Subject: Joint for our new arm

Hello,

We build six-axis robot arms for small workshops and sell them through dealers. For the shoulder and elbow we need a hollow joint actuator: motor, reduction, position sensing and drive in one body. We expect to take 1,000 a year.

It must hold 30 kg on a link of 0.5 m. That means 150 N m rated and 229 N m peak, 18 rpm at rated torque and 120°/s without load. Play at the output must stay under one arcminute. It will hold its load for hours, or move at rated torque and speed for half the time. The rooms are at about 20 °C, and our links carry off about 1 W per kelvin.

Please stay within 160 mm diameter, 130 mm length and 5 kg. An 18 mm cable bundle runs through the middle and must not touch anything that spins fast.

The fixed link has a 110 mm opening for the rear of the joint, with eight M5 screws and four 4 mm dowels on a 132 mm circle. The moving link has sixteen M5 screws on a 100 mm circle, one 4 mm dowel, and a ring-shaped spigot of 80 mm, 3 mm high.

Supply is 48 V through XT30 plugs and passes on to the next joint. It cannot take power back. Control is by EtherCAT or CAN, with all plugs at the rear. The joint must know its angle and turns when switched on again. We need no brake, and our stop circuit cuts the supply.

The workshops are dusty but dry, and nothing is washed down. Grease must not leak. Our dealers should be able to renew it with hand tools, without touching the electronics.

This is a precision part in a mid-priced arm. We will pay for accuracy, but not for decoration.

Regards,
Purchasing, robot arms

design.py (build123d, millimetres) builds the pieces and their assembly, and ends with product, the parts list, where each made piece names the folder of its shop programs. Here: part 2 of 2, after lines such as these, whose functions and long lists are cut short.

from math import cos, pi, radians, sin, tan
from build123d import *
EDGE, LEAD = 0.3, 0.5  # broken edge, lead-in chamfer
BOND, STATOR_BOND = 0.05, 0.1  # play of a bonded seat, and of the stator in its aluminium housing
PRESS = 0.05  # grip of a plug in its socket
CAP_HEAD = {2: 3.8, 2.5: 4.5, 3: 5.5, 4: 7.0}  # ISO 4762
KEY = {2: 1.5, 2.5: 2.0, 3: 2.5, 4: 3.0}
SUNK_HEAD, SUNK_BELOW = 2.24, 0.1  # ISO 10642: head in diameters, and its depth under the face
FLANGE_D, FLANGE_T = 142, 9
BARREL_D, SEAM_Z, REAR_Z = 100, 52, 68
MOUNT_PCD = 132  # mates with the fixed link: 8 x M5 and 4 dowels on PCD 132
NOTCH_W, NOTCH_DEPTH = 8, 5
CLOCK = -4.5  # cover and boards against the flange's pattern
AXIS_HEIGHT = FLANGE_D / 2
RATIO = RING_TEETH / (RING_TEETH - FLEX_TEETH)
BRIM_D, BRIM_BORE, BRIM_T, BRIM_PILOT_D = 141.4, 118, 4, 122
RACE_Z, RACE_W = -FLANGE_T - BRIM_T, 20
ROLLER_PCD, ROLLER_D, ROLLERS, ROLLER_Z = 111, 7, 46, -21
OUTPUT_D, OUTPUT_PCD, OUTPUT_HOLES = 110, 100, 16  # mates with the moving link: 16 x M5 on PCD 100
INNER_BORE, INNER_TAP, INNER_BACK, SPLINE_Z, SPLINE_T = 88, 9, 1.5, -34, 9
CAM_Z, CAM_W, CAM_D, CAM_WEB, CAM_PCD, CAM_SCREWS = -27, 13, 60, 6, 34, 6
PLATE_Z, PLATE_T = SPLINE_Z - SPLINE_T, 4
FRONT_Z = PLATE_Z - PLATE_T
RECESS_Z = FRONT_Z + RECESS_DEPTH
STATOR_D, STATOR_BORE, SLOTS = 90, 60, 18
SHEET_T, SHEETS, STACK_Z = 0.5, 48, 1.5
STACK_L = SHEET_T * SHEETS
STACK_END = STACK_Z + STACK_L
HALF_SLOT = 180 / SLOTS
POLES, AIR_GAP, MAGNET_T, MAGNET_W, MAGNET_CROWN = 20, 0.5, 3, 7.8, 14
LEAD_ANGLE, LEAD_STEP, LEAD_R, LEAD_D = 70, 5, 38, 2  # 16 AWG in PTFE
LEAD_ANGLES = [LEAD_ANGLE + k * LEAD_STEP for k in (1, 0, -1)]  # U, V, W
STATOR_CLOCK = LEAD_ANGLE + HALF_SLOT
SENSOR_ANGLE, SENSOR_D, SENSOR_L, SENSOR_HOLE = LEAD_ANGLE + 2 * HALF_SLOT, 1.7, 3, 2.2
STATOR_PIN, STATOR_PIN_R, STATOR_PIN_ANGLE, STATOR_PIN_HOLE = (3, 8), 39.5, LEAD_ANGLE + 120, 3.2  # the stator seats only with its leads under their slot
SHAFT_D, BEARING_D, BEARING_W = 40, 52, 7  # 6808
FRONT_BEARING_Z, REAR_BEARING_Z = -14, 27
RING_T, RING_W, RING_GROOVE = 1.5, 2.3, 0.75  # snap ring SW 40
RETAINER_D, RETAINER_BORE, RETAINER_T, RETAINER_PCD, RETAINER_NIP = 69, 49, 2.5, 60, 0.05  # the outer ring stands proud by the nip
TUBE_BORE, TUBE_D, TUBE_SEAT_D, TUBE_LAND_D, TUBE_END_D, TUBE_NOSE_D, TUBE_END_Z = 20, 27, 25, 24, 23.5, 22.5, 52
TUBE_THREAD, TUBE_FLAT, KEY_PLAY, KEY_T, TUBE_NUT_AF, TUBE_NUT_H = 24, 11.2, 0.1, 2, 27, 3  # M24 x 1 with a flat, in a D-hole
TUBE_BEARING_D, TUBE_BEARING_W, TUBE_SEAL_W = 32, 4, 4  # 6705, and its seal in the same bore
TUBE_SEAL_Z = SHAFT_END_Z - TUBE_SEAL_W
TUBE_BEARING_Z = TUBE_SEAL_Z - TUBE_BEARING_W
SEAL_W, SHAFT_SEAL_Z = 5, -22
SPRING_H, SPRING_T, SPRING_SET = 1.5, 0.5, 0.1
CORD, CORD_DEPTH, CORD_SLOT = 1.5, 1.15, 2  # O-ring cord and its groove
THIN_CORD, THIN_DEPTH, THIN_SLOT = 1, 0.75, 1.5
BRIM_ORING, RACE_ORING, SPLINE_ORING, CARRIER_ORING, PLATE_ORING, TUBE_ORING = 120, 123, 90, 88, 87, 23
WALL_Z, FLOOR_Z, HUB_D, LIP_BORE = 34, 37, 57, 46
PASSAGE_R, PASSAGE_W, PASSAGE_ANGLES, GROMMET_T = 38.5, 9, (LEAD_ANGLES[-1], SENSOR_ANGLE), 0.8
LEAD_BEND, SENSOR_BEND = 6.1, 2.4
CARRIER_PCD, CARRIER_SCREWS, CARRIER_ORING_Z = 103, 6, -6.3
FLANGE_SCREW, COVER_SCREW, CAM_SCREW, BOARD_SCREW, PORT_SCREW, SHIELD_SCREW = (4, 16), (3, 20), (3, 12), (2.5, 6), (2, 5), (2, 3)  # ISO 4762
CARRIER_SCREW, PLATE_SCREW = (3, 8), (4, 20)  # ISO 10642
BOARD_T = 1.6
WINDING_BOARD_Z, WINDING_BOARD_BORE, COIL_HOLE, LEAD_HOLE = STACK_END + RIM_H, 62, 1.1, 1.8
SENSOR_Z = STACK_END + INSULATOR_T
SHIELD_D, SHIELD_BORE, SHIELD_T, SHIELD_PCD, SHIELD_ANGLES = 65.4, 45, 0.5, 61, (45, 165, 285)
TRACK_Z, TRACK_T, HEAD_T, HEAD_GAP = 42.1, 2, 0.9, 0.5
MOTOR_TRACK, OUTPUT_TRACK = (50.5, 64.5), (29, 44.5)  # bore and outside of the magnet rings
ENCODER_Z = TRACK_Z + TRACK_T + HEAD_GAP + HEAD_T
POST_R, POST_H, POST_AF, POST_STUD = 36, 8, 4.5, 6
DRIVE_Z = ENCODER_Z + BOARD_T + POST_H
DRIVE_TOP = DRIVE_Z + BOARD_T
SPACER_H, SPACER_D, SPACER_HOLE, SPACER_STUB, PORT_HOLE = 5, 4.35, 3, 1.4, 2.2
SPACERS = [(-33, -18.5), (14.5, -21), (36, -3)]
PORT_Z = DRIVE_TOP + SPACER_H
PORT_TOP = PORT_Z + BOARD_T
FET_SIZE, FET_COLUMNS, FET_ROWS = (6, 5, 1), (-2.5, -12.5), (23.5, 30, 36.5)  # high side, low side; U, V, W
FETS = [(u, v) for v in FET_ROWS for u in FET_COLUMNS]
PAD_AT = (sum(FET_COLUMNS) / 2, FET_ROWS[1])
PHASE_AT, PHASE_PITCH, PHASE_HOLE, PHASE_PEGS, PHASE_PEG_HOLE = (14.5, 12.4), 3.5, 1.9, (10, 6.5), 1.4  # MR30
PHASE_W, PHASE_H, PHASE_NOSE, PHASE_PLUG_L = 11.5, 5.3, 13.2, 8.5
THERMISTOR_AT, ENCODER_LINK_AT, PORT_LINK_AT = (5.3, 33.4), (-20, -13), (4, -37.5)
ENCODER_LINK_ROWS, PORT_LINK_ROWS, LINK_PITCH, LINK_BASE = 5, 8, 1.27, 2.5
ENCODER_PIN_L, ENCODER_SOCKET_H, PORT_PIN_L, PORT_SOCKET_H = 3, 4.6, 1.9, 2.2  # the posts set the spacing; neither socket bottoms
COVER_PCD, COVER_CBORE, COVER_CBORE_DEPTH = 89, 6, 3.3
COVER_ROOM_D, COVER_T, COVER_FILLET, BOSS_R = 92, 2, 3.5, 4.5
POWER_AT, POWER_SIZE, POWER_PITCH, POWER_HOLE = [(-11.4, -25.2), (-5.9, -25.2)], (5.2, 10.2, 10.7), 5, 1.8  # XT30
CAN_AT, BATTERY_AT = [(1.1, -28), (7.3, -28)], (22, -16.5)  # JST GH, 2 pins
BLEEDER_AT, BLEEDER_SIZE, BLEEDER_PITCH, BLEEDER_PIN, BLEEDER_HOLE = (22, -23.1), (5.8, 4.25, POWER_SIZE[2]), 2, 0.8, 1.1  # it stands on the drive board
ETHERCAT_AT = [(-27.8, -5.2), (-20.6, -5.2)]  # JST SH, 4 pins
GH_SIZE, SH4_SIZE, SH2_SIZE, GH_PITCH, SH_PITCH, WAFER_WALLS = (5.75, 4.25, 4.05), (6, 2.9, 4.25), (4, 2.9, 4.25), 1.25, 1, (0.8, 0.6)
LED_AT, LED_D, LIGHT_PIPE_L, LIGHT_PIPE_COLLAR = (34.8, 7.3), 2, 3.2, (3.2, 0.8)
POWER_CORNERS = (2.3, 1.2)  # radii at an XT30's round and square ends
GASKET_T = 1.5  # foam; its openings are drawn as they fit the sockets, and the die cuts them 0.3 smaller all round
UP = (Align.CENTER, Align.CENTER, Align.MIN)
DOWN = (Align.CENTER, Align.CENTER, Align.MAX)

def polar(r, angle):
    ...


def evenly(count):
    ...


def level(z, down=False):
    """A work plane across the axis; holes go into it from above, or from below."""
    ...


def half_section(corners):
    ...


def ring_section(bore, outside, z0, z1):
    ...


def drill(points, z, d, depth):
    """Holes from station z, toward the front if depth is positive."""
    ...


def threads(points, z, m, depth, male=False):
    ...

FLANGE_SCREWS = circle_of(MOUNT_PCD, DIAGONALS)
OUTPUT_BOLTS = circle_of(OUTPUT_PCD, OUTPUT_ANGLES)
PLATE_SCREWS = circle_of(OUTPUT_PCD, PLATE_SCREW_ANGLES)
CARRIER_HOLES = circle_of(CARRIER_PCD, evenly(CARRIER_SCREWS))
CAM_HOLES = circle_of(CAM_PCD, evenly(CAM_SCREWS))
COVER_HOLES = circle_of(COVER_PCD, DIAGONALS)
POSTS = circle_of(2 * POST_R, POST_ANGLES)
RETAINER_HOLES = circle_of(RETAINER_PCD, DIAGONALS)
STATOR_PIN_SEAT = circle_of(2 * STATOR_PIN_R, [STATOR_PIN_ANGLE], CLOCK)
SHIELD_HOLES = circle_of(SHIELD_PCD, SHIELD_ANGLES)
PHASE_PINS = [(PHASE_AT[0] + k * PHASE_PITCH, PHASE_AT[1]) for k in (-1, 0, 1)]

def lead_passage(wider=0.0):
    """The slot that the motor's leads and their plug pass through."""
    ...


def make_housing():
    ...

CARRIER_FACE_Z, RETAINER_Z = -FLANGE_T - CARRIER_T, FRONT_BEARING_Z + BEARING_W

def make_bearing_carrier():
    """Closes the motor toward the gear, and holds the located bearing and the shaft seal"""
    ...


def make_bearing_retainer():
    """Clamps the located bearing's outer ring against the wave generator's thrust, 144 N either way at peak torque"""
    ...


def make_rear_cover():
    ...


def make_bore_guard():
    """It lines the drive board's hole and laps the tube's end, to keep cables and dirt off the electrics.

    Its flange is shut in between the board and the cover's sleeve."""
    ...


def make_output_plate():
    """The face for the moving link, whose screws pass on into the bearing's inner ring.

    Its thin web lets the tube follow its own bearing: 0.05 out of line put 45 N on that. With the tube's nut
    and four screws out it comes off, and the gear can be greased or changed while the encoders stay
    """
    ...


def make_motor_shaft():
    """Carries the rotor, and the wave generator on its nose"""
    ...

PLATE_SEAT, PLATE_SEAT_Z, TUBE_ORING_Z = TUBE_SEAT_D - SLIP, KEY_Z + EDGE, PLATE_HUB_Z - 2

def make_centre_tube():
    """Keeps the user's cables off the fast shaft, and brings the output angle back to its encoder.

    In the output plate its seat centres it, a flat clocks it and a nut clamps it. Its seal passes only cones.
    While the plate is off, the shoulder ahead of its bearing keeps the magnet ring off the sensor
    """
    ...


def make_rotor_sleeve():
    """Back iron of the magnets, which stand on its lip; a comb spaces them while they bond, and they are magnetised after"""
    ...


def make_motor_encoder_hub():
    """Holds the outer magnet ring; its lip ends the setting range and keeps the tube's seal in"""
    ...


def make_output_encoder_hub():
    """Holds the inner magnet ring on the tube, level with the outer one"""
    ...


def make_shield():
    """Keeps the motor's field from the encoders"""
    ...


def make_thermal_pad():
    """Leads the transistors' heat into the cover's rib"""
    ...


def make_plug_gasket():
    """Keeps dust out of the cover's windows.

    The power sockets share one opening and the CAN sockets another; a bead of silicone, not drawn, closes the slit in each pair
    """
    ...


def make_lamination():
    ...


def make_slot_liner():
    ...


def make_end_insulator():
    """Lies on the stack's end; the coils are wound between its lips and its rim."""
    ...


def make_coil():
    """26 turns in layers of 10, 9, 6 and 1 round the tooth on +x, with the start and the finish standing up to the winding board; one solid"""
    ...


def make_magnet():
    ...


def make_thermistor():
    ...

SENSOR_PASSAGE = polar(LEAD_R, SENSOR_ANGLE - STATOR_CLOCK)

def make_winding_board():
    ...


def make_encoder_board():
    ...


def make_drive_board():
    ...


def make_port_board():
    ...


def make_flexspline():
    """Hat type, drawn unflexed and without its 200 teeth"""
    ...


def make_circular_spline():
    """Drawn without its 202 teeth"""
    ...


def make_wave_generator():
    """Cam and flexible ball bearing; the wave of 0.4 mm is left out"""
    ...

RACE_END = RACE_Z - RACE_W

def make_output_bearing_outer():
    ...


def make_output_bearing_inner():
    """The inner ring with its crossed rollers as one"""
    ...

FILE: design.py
def make_bearing_inner(bore, outside, width):
    with BuildPart() as ring:
        revolve(half_section([(bore, 0, EDGE), (bore + 0.3 * (outside - bore), 0), (bore + 0.3 * (outside - bore), width), (bore, width, EDGE)]), Axis.Z)
        with Locations((0, 0, width / 2)):
            Torus((bore + outside) / 4, 0.14 * (outside - bore) + 0.02, mode=Mode.SUBTRACT)  # raceway
    return ring.part


def make_bearing_outer(bore, outside, width):
    """The outer ring with balls and shields as one"""
    shield, land = bore + 0.3 * (outside - bore) + 0.1, bore + 0.7 * (outside - bore)
    with BuildPart() as ring:
        revolve(half_section([(outside, 0, EDGE), (outside, width, EDGE), (land, width), (land, width - EDGE), (shield, width - EDGE), (shield, EDGE), (land, EDGE), (land, 0)]), Axis.Z)
        with Locations((0, 0, width / 2)):
            Torus((bore + outside) / 4, 0.14 * (outside - bore))
    return ring.part


def make_snap_ring(bore):
    with BuildPart() as ring:
        revolve(ring_section(bore, bore + 2 * RING_W, 0, RING_T), Axis.Z, 345)
    return ring.part


def make_wave_spring(waves=4, steps=6):
    """Drawn at its fitted height, a little into the bearing and the housing's lip."""
    rise, r = (SPRING_H + 2 * SPRING_SET - SPRING_T) / 2, BEARING_D / 2 - 1.4
    with BuildPart() as wave:
        for k in range(steps + 1):
            angle = k * 360 / waves / steps
            with BuildSketch(Plane.XZ.rotated((0, 0, angle))):
                with Locations((r, SPRING_H / 2 + rise * cos(radians(angle * waves)))):
                    Rectangle(2.2, SPRING_T)
        loft(ruled=True)
    with BuildPart() as spring:
        with PolarLocations(0, waves):
            add(wave.part)
    return spring.part


def make_lip_seal(bore, outside, width):
    """Open toward z = 0, where the grease is; the lip is drawn a little into its land."""
    wall = (outside - bore) / 4
    with BuildPart() as seal:
        revolve(half_section([
            (outside, 0), (outside, width, EDGE), (bore + wall, width), (bore - 0.2, 0.25 * width), (bore + 0.7 * wall, 0.1 * width), (bore + 1.4 * wall, 0.1 * width),
            (bore + 2 * wall, 0.7 * width), (outside - 1.2 * wall, 0.7 * width), (outside - 1.2 * wall, 0)]), Axis.Z)
    return seal.part


def make_o_ring(bore, cord):
    with BuildPart() as ring:
        Torus((bore + cord) / 2, cord / 2)
    return ring.part


def make_grommet():
    """Channel strip round the edge of the leads' slot."""
    with BuildPart() as grommet:
        for z, wider, height in ((WALL_Z - GROMMET_T, GROMMET_T, GROMMET_T), (WALL_Z, 0, FLOOR_Z - WALL_Z), (FLOOR_Z, GROMMET_T, GROMMET_T)):
            with BuildSketch(level(z)):
                add(lead_passage(wider))
                add(lead_passage(-GROMMET_T), mode=Mode.SUBTRACT)
            extrude(amount=height)
    return grommet.part


def make_magnet_ring(bore, outside):
    with BuildPart() as ring:
        revolve(half_section([(bore, 0, EDGE), (outside, 0), (outside, TRACK_T), (bore, TRACK_T)]), Axis.Z)
    return ring.part


# ================================================================ bought: screws and electric parts
def make_cap_screw(m, length):
    with BuildPart() as screw:
        revolve(half_section([(0, m), (CAP_HEAD[m], m, 0.1 * m), (CAP_HEAD[m], 0), (m, 0), (m, -length, 0.12 * m), (0, -length)]), Axis.Z)
        with BuildSketch(level(m)):
            RegularPolygon(KEY[m] / 2, 6, major_radius=False)
        extrude(amount=-0.55 * m, mode=Mode.SUBTRACT)
    return screw.part


def make_sunk_screw(m, length):
    with BuildPart() as screw:
        revolve(half_section([(0, 0), (SUNK_HEAD * m, 0), (m, -(SUNK_HEAD - 1) * m / 2), (m, -length, 0.1 * m), (0, -length)]), Axis.Z)
        with BuildSketch():
            RegularPolygon((KEY[m] - 0.5) / 2, 6, major_radius=False)
        extrude(amount=-0.44 * m, mode=Mode.SUBTRACT)
    return screw.part


def make_standoff():
    with BuildPart() as post:
        with BuildSketch():
            RegularPolygon(POST_AF / 2, 6, major_radius=False)
        extrude(amount=POST_H)
        Cylinder(2.5 / 2, POST_STUD, align=DOWN)
        drill([(0, 0)], POST_H, 2.5, POST_STUD)
    return post.part


def make_spacer():
    with BuildPart() as spacer:
        revolve(half_section([(PORT_SCREW[0], SPACER_H), (SPACER_D, SPACER_H), (SPACER_D, 0), (SPACER_HOLE - 0.2, 0), (SPACER_HOLE - 0.2, -SPACER_STUB), (PORT_SCREW[0], -SPACER_STUB)]), Axis.Z)
    return spacer.part


def make_tube_nut():
    with BuildPart() as nut:
        with BuildSketch():
            RegularPolygon(TUBE_NUT_AF / 2, 6, major_radius=False)
            Circle(TUBE_THREAD / 2, mode=Mode.SUBTRACT)
        extrude(amount=TUBE_NUT_H)
    return nut.part


def make_dowel(d, length):
    with BuildPart() as pin:
        revolve(half_section([(0, 0), (d, 0, EDGE), (d, length, EDGE), (0, length)]), Axis.Z)
    return pin.part


def make_power_socket():
    """XT30 with pins: its square end is plus."""
    width, length, height = POWER_SIZE
    pins = [(0, s * POWER_PITCH / 2) for s in (1, -1)]
    with BuildPart() as socket:
        with BuildSketch() as shell:
            Rectangle(width, length)
            fillet(shell.vertices().group_by(Axis.Y)[0], POWER_CORNERS[0])
            fillet(shell.vertices().group_by(Axis.Y)[-1], POWER_CORNERS[1])
        extrude(amount=height)
        with BuildSketch(level(height)):
            offset(shell.sketch, -0.8)
        extrude(amount=-6, mode=Mode.SUBTRACT)
        with Locations(pins):
            Cylinder(1, height - 0.8, align=UP)
            Cylinder(POWER_HOLE / 2 - 0.1, 3, align=DOWN)
    return socket.part


def wafer_mouth(size):
    with BuildSketch(level(size[2])) as mouth:
        Rectangle(size[0] - 2 * WAFER_WALLS[0], size[1] - 2 * WAFER_WALLS[1])
        with Locations((0, size[1] / 2 - WAFER_WALLS[1])):
            Rectangle(size[0] - 3, 0.5)  # the key
    return mouth.sketch


def make_signal_socket(size, pins, pitch):
    """Top-entry wafer with a keyed mouth."""
    with BuildPart() as socket:
        Box(*size, align=UP)
        extrude(wafer_mouth(size), 1 - size[2], mode=Mode.SUBTRACT)
        with GridLocations(pitch, 1, pins, 1):
            Box(0.25, 0.6, size[2] - 1, align=UP)
    return socket.part


def make_bleeder_socket():
    """Tall shrouded header with a keyed mouth and two round pins."""
    with BuildPart() as socket:
        Box(*BLEEDER_SIZE, align=UP)
        extrude(wafer_mouth(BLEEDER_SIZE), -5, mode=Mode.SUBTRACT)
        with GridLocations(BLEEDER_PITCH, 1, 2, 1):
            Cylinder(BLEEDER_PIN / 2, BLEEDER_SIZE[2] - 1, align=UP)
            Cylinder(BLEEDER_PIN / 2, 3, align=DOWN)
    return socket.part


def make_signal_plug(size):
    with BuildPart() as plug:
        with Locations((0, 0, size[2] - 0.9)):
            Box(size[0] - 2 * WAFER_WALLS[0] + PRESS, size[1] - 2 * WAFER_WALLS[1] + PRESS, 0.9, align=UP)
        with Locations((0, 0, size[2])):
            Box(size[0], size[1] - 0.2, 2, align=UP)
    return plug.part


def make_phase_socket():
    """MR30, right-angled: it hangs under z = 0, with its mouth toward -x."""
    with BuildPart() as socket:
        with BuildSketch(Plane.YZ.offset(-PHASE_NOSE)):
            with Locations((0, -PHASE_H / 2)):
                RectangleRounded(PHASE_W, PHASE_H, 1)
        extrude(amount=PHASE_NOSE - 4)
        extrude(phase_nose(), 5, mode=Mode.SUBTRACT)
        for k in (-1, 0, 1):
            with Locations((0, k * PHASE_PITCH, -PHASE_H / 2)):
                Box(4, 1.6, 1.6, align=(Align.MAX, Align.CENTER, Align.CENTER))
                with Locations((0, 0, -1)):
                    Cylinder(PHASE_HOLE / 2 - 0.05, PHASE_H / 2 + BOARD_T + 1.4, align=UP)
        for side in (-1, 1):
            with Locations((-PHASE_PEGS[0], side * PHASE_PEGS[1], 0)):
                Box(3, 2.4, 2, align=DOWN)
                Cylinder(PHASE_PEG_HOLE / 2 - 0.1, BOARD_T, align=UP)
    return socket.part


def phase_nose(grip=0.0):
    with BuildSketch(Plane.YZ.offset(-PHASE_NOSE)) as nose:
        with Locations((0, -PHASE_H / 2)):
            Rectangle(PHASE_W - 1.5 + grip, PHASE_H - 1.5 + grip)
        chamfer(nose.vertices().group_by(Axis.X)[0], 1.2)  # the key
    return nose.sketch


def make_phase_plug():
    with BuildPart() as plug:
        with BuildSketch(Plane.YZ.offset(-PHASE_NOSE)):
            with Locations((0, -PHASE_H / 2 - 0.05)):
                RectangleRounded(PHASE_W, PHASE_H - 0.3, 1)
        extrude(amount=-PHASE_PLUG_L)
        extrude(phase_nose(PRESS), 4.8)
    return plug.part


def make_link_header(rows, pin_length):
    """The lower half of a stacking connector, its pins drawn as two blades"""
    with BuildPart() as header:
        Box(rows * LINK_PITCH, 3.4, LINK_BASE, align=UP)
        with Locations((0, 0, LINK_BASE)):
            with GridLocations(1, LINK_PITCH, 1, 2):
                Box((rows - 1) * LINK_PITCH + 0.4, 0.4, pin_length, align=UP)
    return header.part


def make_link_socket(rows, height):
    """It hangs under z = 0."""
    with BuildPart() as socket:
        Box(rows * LINK_PITCH + 0.4, 3.1, height, align=DOWN)
        with Locations((0, 0, -0.1)):
            with GridLocations(1, LINK_PITCH, 1, 2):
                Box((rows - 1) * LINK_PITCH + 0.5, 0.45, height, align=DOWN, mode=Mode.SUBTRACT)
    return socket.part


def make_transistor():
    with BuildPart() as case:
        Box(*FET_SIZE, align=UP)
    return case.part


def make_light_pipe():
    with BuildPart() as pipe:
        Cylinder((LED_D - BOND) / 2, LIGHT_PIPE_L, align=DOWN)
        with Locations((0, 0, -COVER_T)):
            Cylinder(LIGHT_PIPE_COLLAR[0] / 2, LIGHT_PIPE_COLLAR[1], align=DOWN)  # stops on the cover's inner face
    return pipe.part


# ================================================================ places
UNIT = Location((0, 0, AXIS_HEIGHT), (90, 0, 0))  # the cover faces -y
BAY = UNIT * Rot(0, 0, CLOCK)
STATOR = BAY * Rot(0, 0, STATOR_CLOCK)
OVER = Rot(180, 0, 0)
PHASE_WAY = Rot(0, 0, -90) * OVER  # on top of the drive board, with its mouth toward the notch
TO_REAR, TO_FRONT = [0, -1, 0], [0, 1, 0]


def at(z, point=(0, 0), frame=UNIT):
    return frame * Pos(*point, z)


def spot(z, point=(0, 0), frame=UNIT):
    return list(at(z, point, frame).position)


def way(x, y, z):
    return list((BAY * Pos(x, y, z)).position - BAY.position)


def copies(name, count):
    return [f"{name}-{k + 1}" for k in range(count)]


if __name__ == "__main__":
    lamination, liner, insulator, coil, magnet = make_lamination(), make_slot_liner(), make_end_insulator(), make_coil(), make_magnet()
    shaft_inner, shaft_outer = make_bearing_inner(SHAFT_D, BEARING_D, BEARING_W), make_bearing_outer(SHAFT_D, BEARING_D, BEARING_W)
    flange_screw, cover_screw, cam_screw = make_cap_screw(*FLANGE_SCREW), make_cap_screw(*COVER_SCREW), make_cap_screw(*CAM_SCREW)
    board_screw, port_screw, shield_screw = make_cap_screw(*BOARD_SCREW), make_cap_screw(*PORT_SCREW), make_cap_screw(*SHIELD_SCREW)
    sunk_screw, plate_screw = make_sunk_screw(*CARRIER_SCREW), make_sunk_screw(*PLATE_SCREW)
    standoff, spacer, transistor, power_socket = make_standoff(), make_spacer(), make_transistor(), make_power_socket()
    gh_socket, sh_socket = make_signal_socket(GH_SIZE, 2, GH_PITCH), make_signal_socket(SH4_SIZE, 4, SH_PITCH)
    assembly = Compound(children=[
        UNIT * make_housing(),  # Housing-1
        BAY * make_rear_cover(),  # Rear cover-1
        UNIT * make_bearing_carrier(),  # Bearing carrier-1
        at(RETAINER_Z + RETAINER_T) * OVER * make_bearing_retainer(),  # Bearing retainer-1
        UNIT * make_output_plate(),  # Output plate-1
        UNIT * make_motor_shaft(),  # Motor shaft-1
        UNIT * make_centre_tube(),  # Centre tube-1
        at(RECESS_Z - TUBE_NUT_H) * make_tube_nut(),  # Tube nut-1
        UNIT * make_bore_guard(),  # Bore guard-1
        UNIT * make_rotor_sleeve(),  # Rotor sleeve-1
        *[at(STACK_Z) * Rot(0, 0, a) * magnet for a in evenly(POLES)],  # Magnet
        *[at(STACK_Z + k * SHEET_T, frame=STATOR) * lamination for k in range(SHEETS)],  # Lamination
        *[at(STACK_Z, frame=STATOR) * Rot(0, 0, a + HALF_SLOT) * liner for a in evenly(SLOTS)],  # Slot liner
        at(STACK_Z, frame=STATOR) * OVER * insulator,  # End insulator-1
        at(STACK_END, frame=STATOR) * insulator,  # End insulator-2
        *[at(STACK_Z + STACK_L / 2, frame=STATOR) * Rot(0, 0, a) * coil for a in evenly(SLOTS)],  # Coil
        at(SENSOR_Z, SENSOR_PASSAGE, STATOR) * make_thermistor(),  # Thermistor-1
        at(WINDING_BOARD_Z, frame=STATOR) * make_winding_board(),  # Winding board-1
        at(WINDING_BOARD_Z, STATOR_PIN_SEAT[0]) * make_dowel(*STATOR_PIN),  # Stator pin-1
        UNIT * make_flexspline(),  # Flexspline-1
        UNIT * make_circular_spline(),  # Circular spline-1
        UNIT * make_wave_generator(),  # Wave generator-1
        UNIT * make_output_bearing_outer(),  # Output bearing outer ring-1
        UNIT * make_output_bearing_inner(),  # Output bearing inner ring-1
        *[at(z) * shaft_inner for z in (FRONT_BEARING_Z, REAR_BEARING_Z)],  # Shaft bearing inner ring
        *[at(z) * shaft_outer for z in (FRONT_BEARING_Z, REAR_BEARING_Z)],  # Shaft bearing outer ring
        at(TUBE_BEARING_Z) * make_bearing_inner(TUBE_SEAT_D, TUBE_BEARING_D, TUBE_BEARING_W),  # Tube bearing inner ring-1
        at(TUBE_BEARING_Z) * make_bearing_outer(TUBE_SEAT_D, TUBE_BEARING_D, TUBE_BEARING_W),  # Tube bearing outer ring-1
        at(FRONT_BEARING_Z - RING_T) * make_snap_ring(SHAFT_D - 2 * RING_GROOVE),  # Shaft snap ring-1
        at(REAR_BEARING_Z + BEARING_W) * make_wave_spring(),  # Wave spring-1
        at(RACE_END + SEAL_W) * OVER * make_lip_seal(OUTPUT_D, BRIM_PILOT_D, SEAL_W),  # Output seal-1
        at(SHAFT_SEAL_Z) * make_lip_seal(SHAFT_D, BEARING_D, SEAL_W),  # Shaft seal-1
        at(TUBE_SEAL_Z) * make_lip_seal(TUBE_LAND_D, TUBE_BEARING_D, TUBE_SEAL_W),  # Tube seal-1
        at(-FLANGE_T + THIN_DEPTH / 2) * make_o_ring(BRIM_ORING, THIN_CORD),  # Brim O-ring-1
        at(RACE_Z + THIN_DEPTH / 2) * make_o_ring(RACE_ORING, THIN_CORD),  # Race O-ring-1
        at(SPLINE_Z - THIN_DEPTH / 2) * make_o_ring(SPLINE_ORING, THIN_CORD),  # Spline O-ring-1
        at(CARRIER_ORING_Z) * make_o_ring(CARRIER_ORING, CORD),  # Carrier O-ring-1
        at(PLATE_Z - CORD_DEPTH / 2) * make_o_ring(PLATE_ORING, CORD),  # Plate O-ring-1
        at(TUBE_ORING_Z) * make_o_ring(TUBE_SEAT_D - 2 * THIN_DEPTH, THIN_CORD),  # Tube O-ring-1
        BAY * make_grommet(),  # Grommet-1
        at(FLOOR_Z, frame=BAY) * make_shield(),  # Shield-1
        UNIT * make_motor_encoder_hub(),  # Motor encoder hub-1
        UNIT * make_output_encoder_hub(),  # Output encoder hub-1
        at(TRACK_Z) * make_magnet_ring(*MOTOR_TRACK),  # Motor encoder ring-1
        at(TRACK_Z) * make_magnet_ring(*OUTPUT_TRACK),  # Output encoder ring-1
        at(ENCODER_Z, frame=BAY) * make_encoder_board(),  # Encoder board-1
        at(DRIVE_Z, frame=BAY) * make_drive_board(),  # Drive board-1
        at(PORT_Z, frame=BAY) * make_port_board(),  # Port board-1
        *[at(DRIVE_TOP, p, BAY) * transistor for p in FETS],  # Transistor
        at(DRIVE_TOP + FET_SIZE[2], PAD_AT, BAY) * make_thermal_pad(),  # Thermal pad-1
        at(REAR_Z - COVER_T - GASKET_T, frame=BAY) * make_plug_gasket(),  # Plug gasket-1
        *[at(DRIVE_TOP, p, BAY) * power_socket for p in POWER_AT],  # Power socket
        *[at(PORT_TOP, p, BAY) * gh_socket for p in CAN_AT],  # CAN socket
        at(PORT_TOP, BATTERY_AT, BAY) * Rot(0, 0, 90) * gh_socket,  # Auxiliary socket-1
        at(DRIVE_TOP, BLEEDER_AT, BAY) * Rot(0, 0, 90) * make_bleeder_socket(),  # Bleeder socket-1
        *[at(PORT_TOP, p, BAY) * sh_socket for p in ETHERCAT_AT],  # EtherCAT socket
        at(DRIVE_TOP, PHASE_AT, BAY) * PHASE_WAY * make_phase_socket(),  # Phase socket-1
        at(DRIVE_TOP, PHASE_AT, BAY) * PHASE_WAY * make_phase_plug(),  # Phase plug-1
        at(DRIVE_TOP, THERMISTOR_AT, BAY) * make_signal_socket(SH2_SIZE, 2, SH_PITCH),  # Thermistor socket-1
        at(DRIVE_TOP, THERMISTOR_AT, BAY) * make_signal_plug(SH2_SIZE),  # Thermistor plug-1
        at(ENCODER_Z + BOARD_T, ENCODER_LINK_AT, BAY) * make_link_header(ENCODER_LINK_ROWS, ENCODER_PIN_L),  # Encoder header-1
        at(DRIVE_Z, ENCODER_LINK_AT, BAY) * make_link_socket(ENCODER_LINK_ROWS, ENCODER_SOCKET_H),  # Encoder socket-1
        at(DRIVE_TOP, PORT_LINK_AT, BAY) * make_link_header(PORT_LINK_ROWS, PORT_PIN_L),  # Port header-1
        at(PORT_Z, PORT_LINK_AT, BAY) * make_link_socket(PORT_LINK_ROWS, PORT_SOCKET_H),  # Port socket-1
        at(REAR_Z, LED_AT, BAY) * make_light_pipe(),  # Light pipe-1
        *[at(ENCODER_Z + BOARD_T, p, BAY) * standoff for p in POSTS],  # Standoff
        *[at(DRIVE_TOP, p, BAY) * spacer for p in SPACERS],  # Spacer
        *[at(DRIVE_TOP, p, BAY) * board_screw for p in POSTS],  # Drive board screw
        *[at(PORT_TOP, p, BAY) * port_screw for p in SPACERS],  # Port board screw
        *[at(FLOOR_Z + SHIELD_T, p, BAY) * shield_screw for p in SHIELD_HOLES],  # Shield screw
        *[at(REAR_Z - COVER_CBORE_DEPTH, p, BAY) * cover_screw for p in COVER_HOLES],  # Cover screw
        *[at(-NOTCH_DEPTH, p) * flange_screw for p in FLANGE_SCREWS],  # Flange screw
        *[at(CARRIER_FACE_Z + SUNK_BELOW, p) * OVER * sunk_screw for p in CARRIER_HOLES],  # Carrier screw
        *[at(RETAINER_Z + RETAINER_T - SUNK_BELOW, p) * sunk_screw for p in RETAINER_HOLES],  # Retainer screw
        *[at(CAM_Z - CAM_WEB, p) * OVER * cam_screw for p in CAM_HOLES],  # Cam screw
        *[at(FRONT_Z + SUNK_BELOW, p) * OVER * plate_screw for p in PLATE_SCREWS],  # Plate screw
    ])

    ALUMINIUM, ANODISED, BLACK = "aluminium 6061-T6", "aluminium", "blackened steel"
    GEAR = "strain wave reducer, hat type, size 32, 200 and 202 teeth"
    CROSSED = "crossed roller bearing 88 x 142 x 21"
    MAGNETS, LAMINATIONS, LINERS, COILS = copies("Magnet", POLES), copies("Lamination", SHEETS), copies("Slot liner", SLOTS), copies("Coil", SLOTS)
    ON_DRIVE_BOARD = [*copies("Transistor", len(FETS)), *copies("Spacer", len(SPACERS)), "Port header-1", "Phase socket-1", "Thermistor socket-1",
                      "Bleeder socket-1", *copies("Power socket", 2)]
    ON_PORT_BOARD = [*copies("CAN socket", 2), "Auxiliary socket-1", *copies("EtherCAT socket", 2)]
    RATED_TORQUE, PEAK_TORQUE, PAYLOAD = 150, 229, 30

    def made(folder, material, finish):
        return {"folder": folder, "material": material, "finish": finish}

    def bought(name, material, finish, grams, **more):
        return {"bought": name, "material": material, "finish": finish, "grams": grams, **more}

    def screw(size, standard="ISO4762"):
        return {"bought": f"{standard} M{size[0]}x{size[1]}", "finish": BLACK}

    def put(names, side, travel, **more):
        return {"put": [names] if isinstance(names, str) else names, "from": side, "travel": travel, **more}

    def lead_point(z, point, heading):
        return ["housing", spot(z, point, BAY), way(*heading)]

    def rising(*places):
        return [lead_point(z, point, (0, 0, 1)) for z, point in places]

    def phase_lead(angle, u):
        """Up through the grommet and the drive board's notch, and in a quarter turn to the plug."""
        pad, plug_z, plug_v = polar(LEAD_R, angle), DRIVE_TOP + PHASE_H / 2, PHASE_AT[1] + PHASE_NOSE + PHASE_PLUG_L
        x, z = polar(LEAD_BEND, 45)
        return [*rising((WINDING_BOARD_Z + BOARD_T, pad), (FLOOR_Z, pad), (plug_z - LEAD_BEND, (u, plug_v + LEAD_BEND))),
                lead_point(plug_z - LEAD_BEND + z, (u, plug_v + x), (0, -1, 1)), lead_point(plug_z, (u, plug_v), (0, -1, 0))]

    def thermistor_lead(side):
        """The same way, and in a half turn down into the plug."""
        (u0, v0), (u, v), apart = polar(LEAD_R, SENSOR_ANGLE), THERMISTOR_AT, side * SH_PITCH / 2
        top, beyond = DRIVE_TOP + SH2_SIZE[2] + 2, (u + apart, v + 2 * SENSOR_BEND)
        return [*rising((SENSOR_Z, (u0 + apart, v0)), (FLOOR_Z, (u0 + apart, v0)), (SEAM_Z, beyond), (top, beyond)),
                lead_point(top + SENSOR_BEND, (u + apart, v + SENSOR_BEND), (0, -1, 0)), lead_point(top, (u + apart, v), (0, 0, -1))]

    product = {
        "name": "RH-32 hollow-shaft strain wave joint actuator",
        "yearly": 1000,
        "pieces": {
            "Housing": made("housing", ALUMINIUM, ANODISED),
            "Rear cover": made("rear_cover", ALUMINIUM, ANODISED),
            "Bearing carrier": made("bearing_carrier", ALUMINIUM, ANODISED),
            "Bearing retainer": made("bearing_retainer", "steel DC01", "zinc steel"),
            "Bore guard": made("bore_guard", "acetal (POM)", "black plastic"),
            "Output plate": made("output_plate", ALUMINIUM, ANODISED),
            "Motor shaft": made("motor_shaft", "alloy steel 42CrMo4", BLACK),
            "Centre tube": made("centre_tube", "stainless steel 420", "steel"),
            "Rotor sleeve": made("rotor_sleeve", "free-cutting steel 11SMnPb30", "nickel"),
            "Motor encoder hub": made("motor_encoder_hub", "free-cutting steel 11SMnPb30", BLACK),
            "Output encoder hub": made("output_encoder_hub", "free-cutting steel 11SMnPb30", BLACK),
            "Lamination": made("lamination", "electrical steel M400-50A", "steel"),
            "End insulator": made("end_insulator", "PA6-GF30", "black plastic"),
            "Shield": made("shield", "steel DC01", "zinc steel"),
            "Thermal pad": made("thermal_pad", "silicone", "#7fa6c9 rubber"),  # a soft gap filler of 3 W/m K, silicone with ceramic
            "Plug gasket": made("plug_gasket", "silicone foam", "black rubber"),
            "Winding board": made("winding_board", "FR4", "black plastic"),
            "Encoder board": made("encoder_board", "FR4", "black plastic"),
            "Drive board": made("drive_board", "FR4", "black plastic"),
            "Port board": made("port_board", "FR4", "black plastic"),
            "Magnet": bought("NdFeB segment magnet N42SH 24 x 7.8 x 3, poles alternating", "neodymium", "nickel", 4),
            "Coil": bought("enamelled copper wire 0.8, class F, 26 turns", "copper", "copper", 8.7),
            "Slot liner": bought("aramid paper slot liner 0.2", "paper", "#e8dfc2 plastic", 0.15),
            "Thermistor": bought("NTC thermistor 10 k, bead 1.7", "glass", "black plastic", 0.02),
            "Flexspline": bought(GEAR, "steel", "#8f877a steel", 225),
            "Circular spline": bought(GEAR, "steel", "steel", 280),
            "Wave generator": bought(GEAR, "steel", "steel", 265),
            "Output bearing outer ring": bought(CROSSED, "steel", "#cfc8bc steel", 715, threads=threads(FLANGE_SCREWS, RACE_Z, 4, RACE_W / 2)),
            "Output bearing inner ring": bought(CROSSED, "steel", "steel", 520, threads=threads(PLATE_SCREWS, SPLINE_Z, 4, -INNER_TAP) + threads(OUTPUT_BOLTS, SPLINE_Z, 5, -INNER_TAP)),
            "Shaft bearing inner ring": bought("ball bearing 6808-ZZ 40 x 52 x 7", "steel", "steel", 12),
            "Shaft bearing outer ring": bought("ball bearing 6808-ZZ 40 x 52 x 7", "steel", "steel", 21),
            "Tube bearing inner ring": bought("ball bearing 6705-ZZ 25 x 32 x 4", "steel", "steel", 2.5),
            "Tube bearing outer ring": bought("ball bearing 6705-ZZ 25 x 32 x 4", "steel", "steel", 4.5),
            "Shaft snap ring": bought("circlip SW 40, snap ring for shafts", "spring steel", BLACK, 3.3, flexible=True),
            "Tube nut": bought("panel nut M24 x 1, 27 across flats, 3 high", "stainless steel", "steel", 4, threads=threads([(0, 0)], TUBE_NUT_H, TUBE_THREAD, TUBE_NUT_H)),
            "Stator pin": {"bought": f"ISO2338 {STATOR_PIN[0]}x{STATOR_PIN[1]}"},
            "Wave spring": bought("wave spring washer for a 52 bore, free height 3, 90 N", "spring steel", BLACK, 1.4, flexible=True),
            "Output seal": bought("shaft lip seal 110 x 122 x 5 NBR", "rubber NBR", "black rubber", 14),
            "Shaft seal": bought("shaft lip seal 40 x 52 x 5 NBR", "rubber NBR", "black rubber", 6),
            "Tube seal": bought("shaft lip seal 24 x 32 x 4 NBR", "rubber NBR", "black rubber", 1.7),

            "Brim O-ring": {"bought": f"ORING {BRIM_ORING}x{THIN_CORD}", "material": "rubber NBR"},
            "Race O-ring": {"bought": f"ORING {RACE_ORING}x{THIN_CORD}", "material": "rubber NBR"},
            "Spline O-ring": {"bought": f"ORING {SPLINE_ORING}x{THIN_CORD}", "material": "rubber NBR"},
            "Carrier O-ring": {"bought": f"ORING {CARRIER_ORING}x{CORD}", "material": "rubber NBR"},
            "Plate O-ring": {"bought": f"ORING {PLATE_ORING}x{CORD}", "material": "rubber NBR"},
            "Tube O-ring": {"bought": f"ORING {TUBE_ORING}x{THIN_CORD}", "material": "rubber NBR"},
            "Grommet": bought("edge grommet strip for a 3 mm wall, 62 long", "rubber NBR", "black rubber", 0.4),
            "Motor encoder ring": bought("nonius magnet ring 50.5 x 64.5 x 2, 64 and 63 pole pairs of 1.5, for an 18 bit absolute encoder", "ferrite", "#3a3532 plastic", 11),
            "Output encoder ring": bought("nonius magnet ring 29 x 44.5 x 2, 32 and 31 pole pairs of 2.0, for an 18 bit absolute encoder", "ferrite", "#3a3532 plastic", 7.5),
            "Transistor": bought("MOSFET BSC040N10NS5, 100 V 4 mOhm", "epoxy", "black plastic", 0.1),
            "Power socket": bought("power connector XT30UPB-M, 15 A, 30 A peak", "PA6", "#f59a14 plastic", 1.1),
            "CAN socket": bought("connector JST BM02B-GHS-TBT", "PA6", "#e9e0c4 plastic", 0.15),
            "Auxiliary socket": bought("connector JST BM02B-GHS-TBT", "PA6", "#e9e0c4 plastic", 0.15),
            "Bleeder socket": bought("power connector, shrouded header, 2 poles at 2.0, 6.3 A 125 V", "PA6", "#e9e0c4 plastic", 0.4),
            "EtherCAT socket": bought("connector JST BM04B-SRSS-TB", "PA6", "#e2d2a2 plastic", 0.12),
            "Phase socket": bought("connector MR30PW-M, 3 poles, 15 A, 30 A peak", "PA6", "#f2c21a plastic", 2),
            "Phase plug": bought("connector plug MR30-FB, 3 poles, 15 A, 30 A peak", "PA6", "#f2c21a plastic", 1.6),
            "Thermistor socket": bought("connector JST BM02B-SRSS-TB", "PA6", "#e2d2a2 plastic", 0.1),
            "Thermistor plug": bought("connector plug JST SHR-02V-S", "PA6", "white plastic", 0.05),
            "Encoder header": bought("stacking connector 2 x 5 x 1.27, header", "PA6", "black plastic", 0.2),
            "Encoder socket": bought("stacking connector 2 x 5 x 1.27, socket", "PA6", "black plastic", 0.25),
            "Port header": bought("stacking connector 2 x 8 x 1.27, header", "PA6", "black plastic", 0.35),
            "Port socket": bought("stacking connector 2 x 8 x 1.27, socket", "PA6", "black plastic", 0.3),
            "Light pipe": bought("light pipe 2 mm with collar, smoked", "PC", "#4a5054 plastic", 0.02),
            "Standoff": bought("hexagon standoff M2.5 x 8, male and female", "brass", "brass", 1.2,
                               threads=threads([(0, 0)], 0, 2.5, POST_STUD, male=True) + threads([(0, 0)], POST_H, 2.5, POST_STUD)),
            "Spacer": bought("solder-in spacer M2 x 5, tinned", "steel", "tin", 0.5, threads=threads([(0, 0)], SPACER_H, PORT_SCREW[0], SPACER_H + SPACER_STUB)),
            "Drive board screw": screw(BOARD_SCREW),
            "Port board screw": screw(PORT_SCREW),
            "Shield screw": screw(SHIELD_SCREW),
            "Cover screw": screw(COVER_SCREW),
            "Flange screw": screw(FLANGE_SCREW),
            "Cam screw": screw(CAM_SCREW),
            "Carrier screw": screw(CARRIER_SCREW, "ISO10642"),
            "Retainer screw": screw(CARRIER_SCREW, "ISO10642"),
            "Plate screw": screw(PLATE_SCREW, "ISO10642"),
        },
        "bodies": {
            "housing": ["Housing-1"],
            "output": ["Output bearing inner ring-1", "Circular spline-1", "Spline O-ring-1", "Output plate-1", "Plate O-ring-1", *copies("Plate screw", len(PLATE_SCREWS)),
                       "Centre tube-1", "Tube nut-1", "Tube O-ring-1", "Tube bearing inner ring-1", "Output encoder hub-1", "Output encoder ring-1"],
            "rotor": ["Motor shaft-1", "Rotor sleeve-1", *MAGNETS, *copies("Shaft bearing inner ring", 2), "Shaft snap ring-1", "Wave generator-1",
                      *copies("Cam screw", CAM_SCREWS), "Tube seal-1", "Tube bearing outer ring-1", "Motor encoder hub-1", "Motor encoder ring-1"],
        },
        "joins": [
            # Bonding varnish in the stack, epoxy in the housing, impregnating varnish on insulators, liners and coils.
            *[[a, b, "glue"] for a, b in zip(LAMINATIONS, LAMINATIONS[1:])],
            *[[a, "Housing-1", "glue"] for a in LAMINATIONS[SHEETS // 3:]],
            ["End insulator-1", LAMINATIONS[0], "glue"], ["End insulator-2", LAMINATIONS[-1], "glue"],
            *[[a, b, "glue"] for a, b in zip(LINERS, COILS)],
            *[[a, "End insulator-2", "tie"] for a in COILS],  # each is wound round its tooth and both insulators
            *[[a, "Winding board-1", "solder"] for a in COILS],
            ["Winding board-1", "End insulator-2", "glue"], ["Thermistor-1", COILS[0], "glue"], ["Grommet-1", "Housing-1", "snap"],
            *[[a, "Rotor sleeve-1", "glue"] for a in MAGNETS],
            ["Rotor sleeve-1", "Motor shaft-1", "glue"], ["Bearing carrier-1", "Housing-1", "press"],
            # The pin is m6 in H7, bearing seats are m5 and N6, the sliding ones H7 and g6; all are drawn at their nominal sizes
            ["Stator pin-1", "Housing-1", "press"], ["Shaft bearing outer ring-1", "Bearing carrier-1", "press"],
            ["Shaft bearing inner ring-1", "Motor shaft-1", "press"], ["Shaft bearing inner ring-2", "Motor shaft-1", "press"],
            ["Tube bearing outer ring-1", "Motor shaft-1", "press"],
            # A lip seal's rubber rim is 0.2 over its bore; it is drawn as fitted
            ["Tube seal-1", "Motor shaft-1", "press"], ["Shaft seal-1", "Bearing carrier-1", "press"], ["Output seal-1", "Output bearing outer ring-1", "press"],
            # The hubs take a retaining compound of medium strength, so that they can be drawn off warm.
            ["Motor encoder hub-1", "Motor shaft-1", "glue"], ["Output encoder hub-1", "Centre tube-1", "glue"],
            ["Motor encoder ring-1", "Motor encoder hub-1", "glue"], ["Output encoder ring-1", "Output encoder hub-1", "glue"],
            *[[a, "Drive board-1", "solder"] for a in ON_DRIVE_BOARD + ["Encoder socket-1"]],
            *[[a, "Port board-1", "solder"] for a in ON_PORT_BOARD + ["Port socket-1"]],
            ["Encoder header-1", "Encoder board-1", "solder"],
            # The plugs hold by their sprung contacts and pull out by hand
            ["Phase plug-1", "Phase socket-1", "press"], ["Thermistor plug-1", "Thermistor socket-1", "press"],
            ["Light pipe-1", "Rear cover-1", "glue"], ["Thermal pad-1", "Rear cover-1", "glue"],
            ["Plug gasket-1", "Rear cover-1", "glue"],  # the pad and the gasket have one self-adhesive face each
            # Every screw, nut and standoff is set with thread locker of medium strength, which is not listed as a join
        ],
        "joints": [
            {"name": "output", "type": "hinge", "on": "housing", "moves": "output", "at": spot(ROLLER_Z), "axis": TO_FRONT},
            {"name": "rotor", "type": "hinge", "on": "housing", "moves": "rotor", "at": spot(STACK_Z + STACK_L / 2), "axis": TO_FRONT},
        ],
        # The gear is sold as ratio 100; with the brim fixed and the circular spline as output it gives 101. Its grease is not drawn
        "couples": [{"follows": "rotor", "drive": "output", "ratio": RATIO, "between": ["Wave generator-1", "Circular spline-1"], "unit": True}],
        # (0.228 N m/A x 10 A - 0.15 N m for seals and bearings) x 101 x 72% = 155 N m, and 238 at the peak of 15 A; 2,020 rpm at the rotor on 48 V.
        # Rated torque at the rated 18 rpm makes 170 W of heat, 29 W of it in the winding. The case sheds 50 W at 60 K, and 110 W with links that take 1 W/K:
        # the torque is held for good, but at full speed for 20 minutes from cold or 60% of the time. At 80 C on the case sensor the controller slows the joint.
        "drives": [{"joint": "output", "by": [LAMINATIONS[SHEETS // 2], MAGNETS[0]], "rated": RATED_TORQUE, "peak": PEAK_TORQUE, "speed": 120, "brake": False}],
        # The rating is a torque: 30 kg on a link of 0.5 m ask 147 N m. The link is the user's, so the load stands at the output face
        "tools": [{"on": "Output plate-1", "at": spot(FRONT_Z), "payload_kg": PAYLOAD}],
        # Rails, all on the drive board:
        #   48 V (20 to 55), 9.5 A rated, 14.5 A peak: from the power sockets, which are in parallel, to the bridge. The line's 15 A fuse is in the robot's supply.
        #   The 1500 W surge diode opens at 64 V and clamps at 94 V, under the 100 V of capacitors and transistors.
        #   Bleeder, 5.6 A: its own 6.3 A fuse, the bleeder socket, the user's 10 ohm resistor and a transistor that closes at 56 V. That sinks 314 W;
        #   12 V, 1 A: LM5164 behind a 2 A fuse that feeds nothing else, for the gate drivers; the encoder board makes 5 V, 0.12 A from it.
        #   3.3 V, 1 A: TPS62162 from 12 V, for the controller, EtherCAT and CAN.
        #   Memory battery, 3.6 V, 30 uA: through the port and encoder headers to the turn counter over the output's ring.
        # Motor, 10 A rated, 15 A peak: six transistors, DRV8353, phase socket, three 16 AWG leads to the winding board.
        # Winding thermistor: two leads and a plug to the controller's ADC, which also reads one under the transistors and one at the housing.
        # Both encoders: SPI through the encoder header. EtherCAT, CAN and status light: through the port header.
        # No brake, fan or stop input: the robot's stop circuit slows the joint, then opens a contactor in the 48 V line; what the motor returns keeps logic and bleeder alive.
        # A bead of silicone holds the leads to the winding board, off their solder joints; it is not drawn
        "cables": [
            *[{"d": LEAD_D, "finish": f"{colour} plastic", "through": phase_lead(a, pin[0])} for colour, a, pin in zip(("yellow", "red", "blue"), LEAD_ANGLES, PHASE_PINS)],
            *[{"d": 0.7, "finish": "white plastic", "through": thermistor_lead(side)} for side in (-1, 1)],
        ],
        "order": [
            {"put": ["Housing-1"]},
            put("Grommet-1", TO_REAR, 25),
            put("Stator pin-1", TO_REAR, 25),
            {"group": "stator", "steps": [
                {"put": LAMINATIONS[:1]}, *[put(a, TO_REAR, 5) for a in LAMINATIONS[1:]],
                put(LINERS, TO_REAR, 30), put("End insulator-1", TO_FRONT, 10), put("End insulator-2", TO_REAR, 10),
                {"put": COILS, "in_place": "wound"}, put("Thermistor-1", TO_REAR, 10), put("Winding board-1", TO_REAR, 10)]},
            put("@stator", TO_FRONT, 60),
            put("Wave spring-1", TO_FRONT, 60),
            {"group": "carrier", "steps": [
                {"put": ["Bearing carrier-1"]}, put(["Shaft bearing inner ring-1", "Shaft bearing outer ring-1"], TO_REAR, 20),
                put("Bearing retainer-1", TO_REAR, 10), put(copies("Retainer screw", len(RETAINER_HOLES)), TO_REAR, 15), put("Carrier O-ring-1", TO_REAR, 10)]},
            {"group": "rotor", "steps": [
                {"put": ["Motor shaft-1"]}, put("Rotor sleeve-1", TO_REAR, 45), put(MAGNETS, TO_REAR, 45),
                put(["Shaft bearing inner ring-2", "Shaft bearing outer ring-2"], TO_REAR, 20),
                put(["Tube bearing inner ring-1", "Tube bearing outer ring-1"], TO_REAR, 15), put("@carrier", TO_FRONT, 35),
                put("Shaft snap ring-1", TO_FRONT, 20), put("Shaft seal-1", TO_FRONT, 15)]},
            put("@rotor", TO_FRONT, 60),
            put(copies("Carrier screw", CARRIER_SCREWS), TO_FRONT, 45),
            put("Brim O-ring-1", TO_FRONT, 40),
            put("Flexspline-1", TO_FRONT, 40),
            put("Race O-ring-1", TO_FRONT, 35),
            put(["Output bearing outer ring-1", "Output bearing inner ring-1"], TO_FRONT, 35),
            put(copies("Flange screw", len(FLANGE_SCREWS)), TO_REAR, 80),
            put("Output seal-1", TO_FRONT, 20),
            {"group": "spline", "steps": [{"put": ["Circular spline-1"]}, put("Spline O-ring-1", TO_REAR, 12)]},
            put("@spline", TO_FRONT, 20),
            # The wave generator goes in last, from the flexspline's toothed end, turning slowly; the mesh is then checked on both lobes.
            put("Wave generator-1", TO_FRONT, 25),
            put(copies("Cam screw", CAM_SCREWS), TO_FRONT, 25),
            {"group": "tube", "steps": [{"put": ["Centre tube-1"]}, put("Tube O-ring-1", TO_FRONT, 12)]},
            {"group": "plate", "steps": [{"put": ["Output plate-1"]}, put("Plate O-ring-1", TO_REAR, 10), put("@tube", TO_REAR, 15), put("Tube nut-1", TO_FRONT, 8)]},
            put("@plate", TO_FRONT, 105),
            put(copies("Plate screw", len(PLATE_SCREWS)), TO_FRONT, 25),
            put("Tube seal-1", TO_REAR, 22),
            put("Shield-1", TO_REAR, 20),
            put(copies("Shield screw", len(SHIELD_HOLES)), TO_REAR, 25),
            {"group": "motor track", "steps": [{"put": ["Motor encoder hub-1"]}, put("Motor encoder ring-1", TO_REAR, 5)]},
            put("@motor track", TO_REAR, 25),
            {"group": "output track", "steps": [{"put": ["Output encoder hub-1"]}, put("Output encoder ring-1", TO_REAR, 5)]},
            put("@output track", TO_REAR, 20),
            {"group": "encoder", "steps": [{"put": ["Encoder board-1"]}, put("Encoder header-1", TO_REAR, 5)]},
            put("@encoder", TO_REAR, 15),
            put(copies("Standoff", len(POSTS)), TO_REAR, 20),
            {"group": "drive", "steps": [
                {"put": ["Drive board-1"]}, put(ON_DRIVE_BOARD[:-1], TO_REAR, 10), put(ON_DRIVE_BOARD[-1], TO_REAR, 15), put("Encoder socket-1", TO_FRONT, 10)]},
            put("@drive", TO_REAR, 20),
            put(copies("Drive board screw", len(POSTS)), TO_REAR, 20),
            # The leads stand in the board's open notch; both plugs go in on top of the fixed board, in plain view.
            {"put": ["Phase plug-1"], "path": [way(0, 5.5, 0), way(0, 0, 12)]},
            put("Thermistor plug-1", TO_REAR, 10),
            put("Bore guard-1", TO_REAR, 25),
            {"group": "ports", "steps": [{"put": ["Port board-1"]}, put(ON_PORT_BOARD, TO_REAR, 5), put("Port socket-1", TO_FRONT, 5)]},
            put("@ports", TO_REAR, 15),
            put(copies("Port board screw", len(SPACERS)), TO_REAR, 15),
            {"group": "cover", "steps": [{"put": ["Rear cover-1"]}, put("Light pipe-1", TO_FRONT, 22), put("Plug gasket-1", TO_FRONT, 20), put("Thermal pad-1", TO_FRONT, 15)]},
            put("@cover", TO_REAR, 25),
            put(copies("Cover screw", len(COVER_HOLES)), TO_REAR, 30),
        ],
        "show": [{"move": {"output": 200}, "seconds": 2.4}, {"move": {"output": 110}, "seconds": 1.2}, {"move": {"output": -70}, "seconds": 2.2}, {"move": {"output": 0}, "seconds": 1}],
        "stands": False,
        "mounted": ["Housing-1"],
        "part_of": "robot arm",
        "spec": {"size": [FLANGE_D, REAR_Z - FRONT_Z, FLANGE_D], "grams": 4400, "volts": 48, "watts": 455,
                 "loads": [{"joint": "output", "newton_metres": PEAK_TORQUE}, {"on": "Output plate-1", "newtons": 9.81 * PAYLOAD, "way": [0, 0, -1]}],
                 "mates": [["Housing-1", f"PCD {MOUNT_PCD}"], ["Output plate-1", f"PCD {OUTPUT_PCD}"]]},
    }
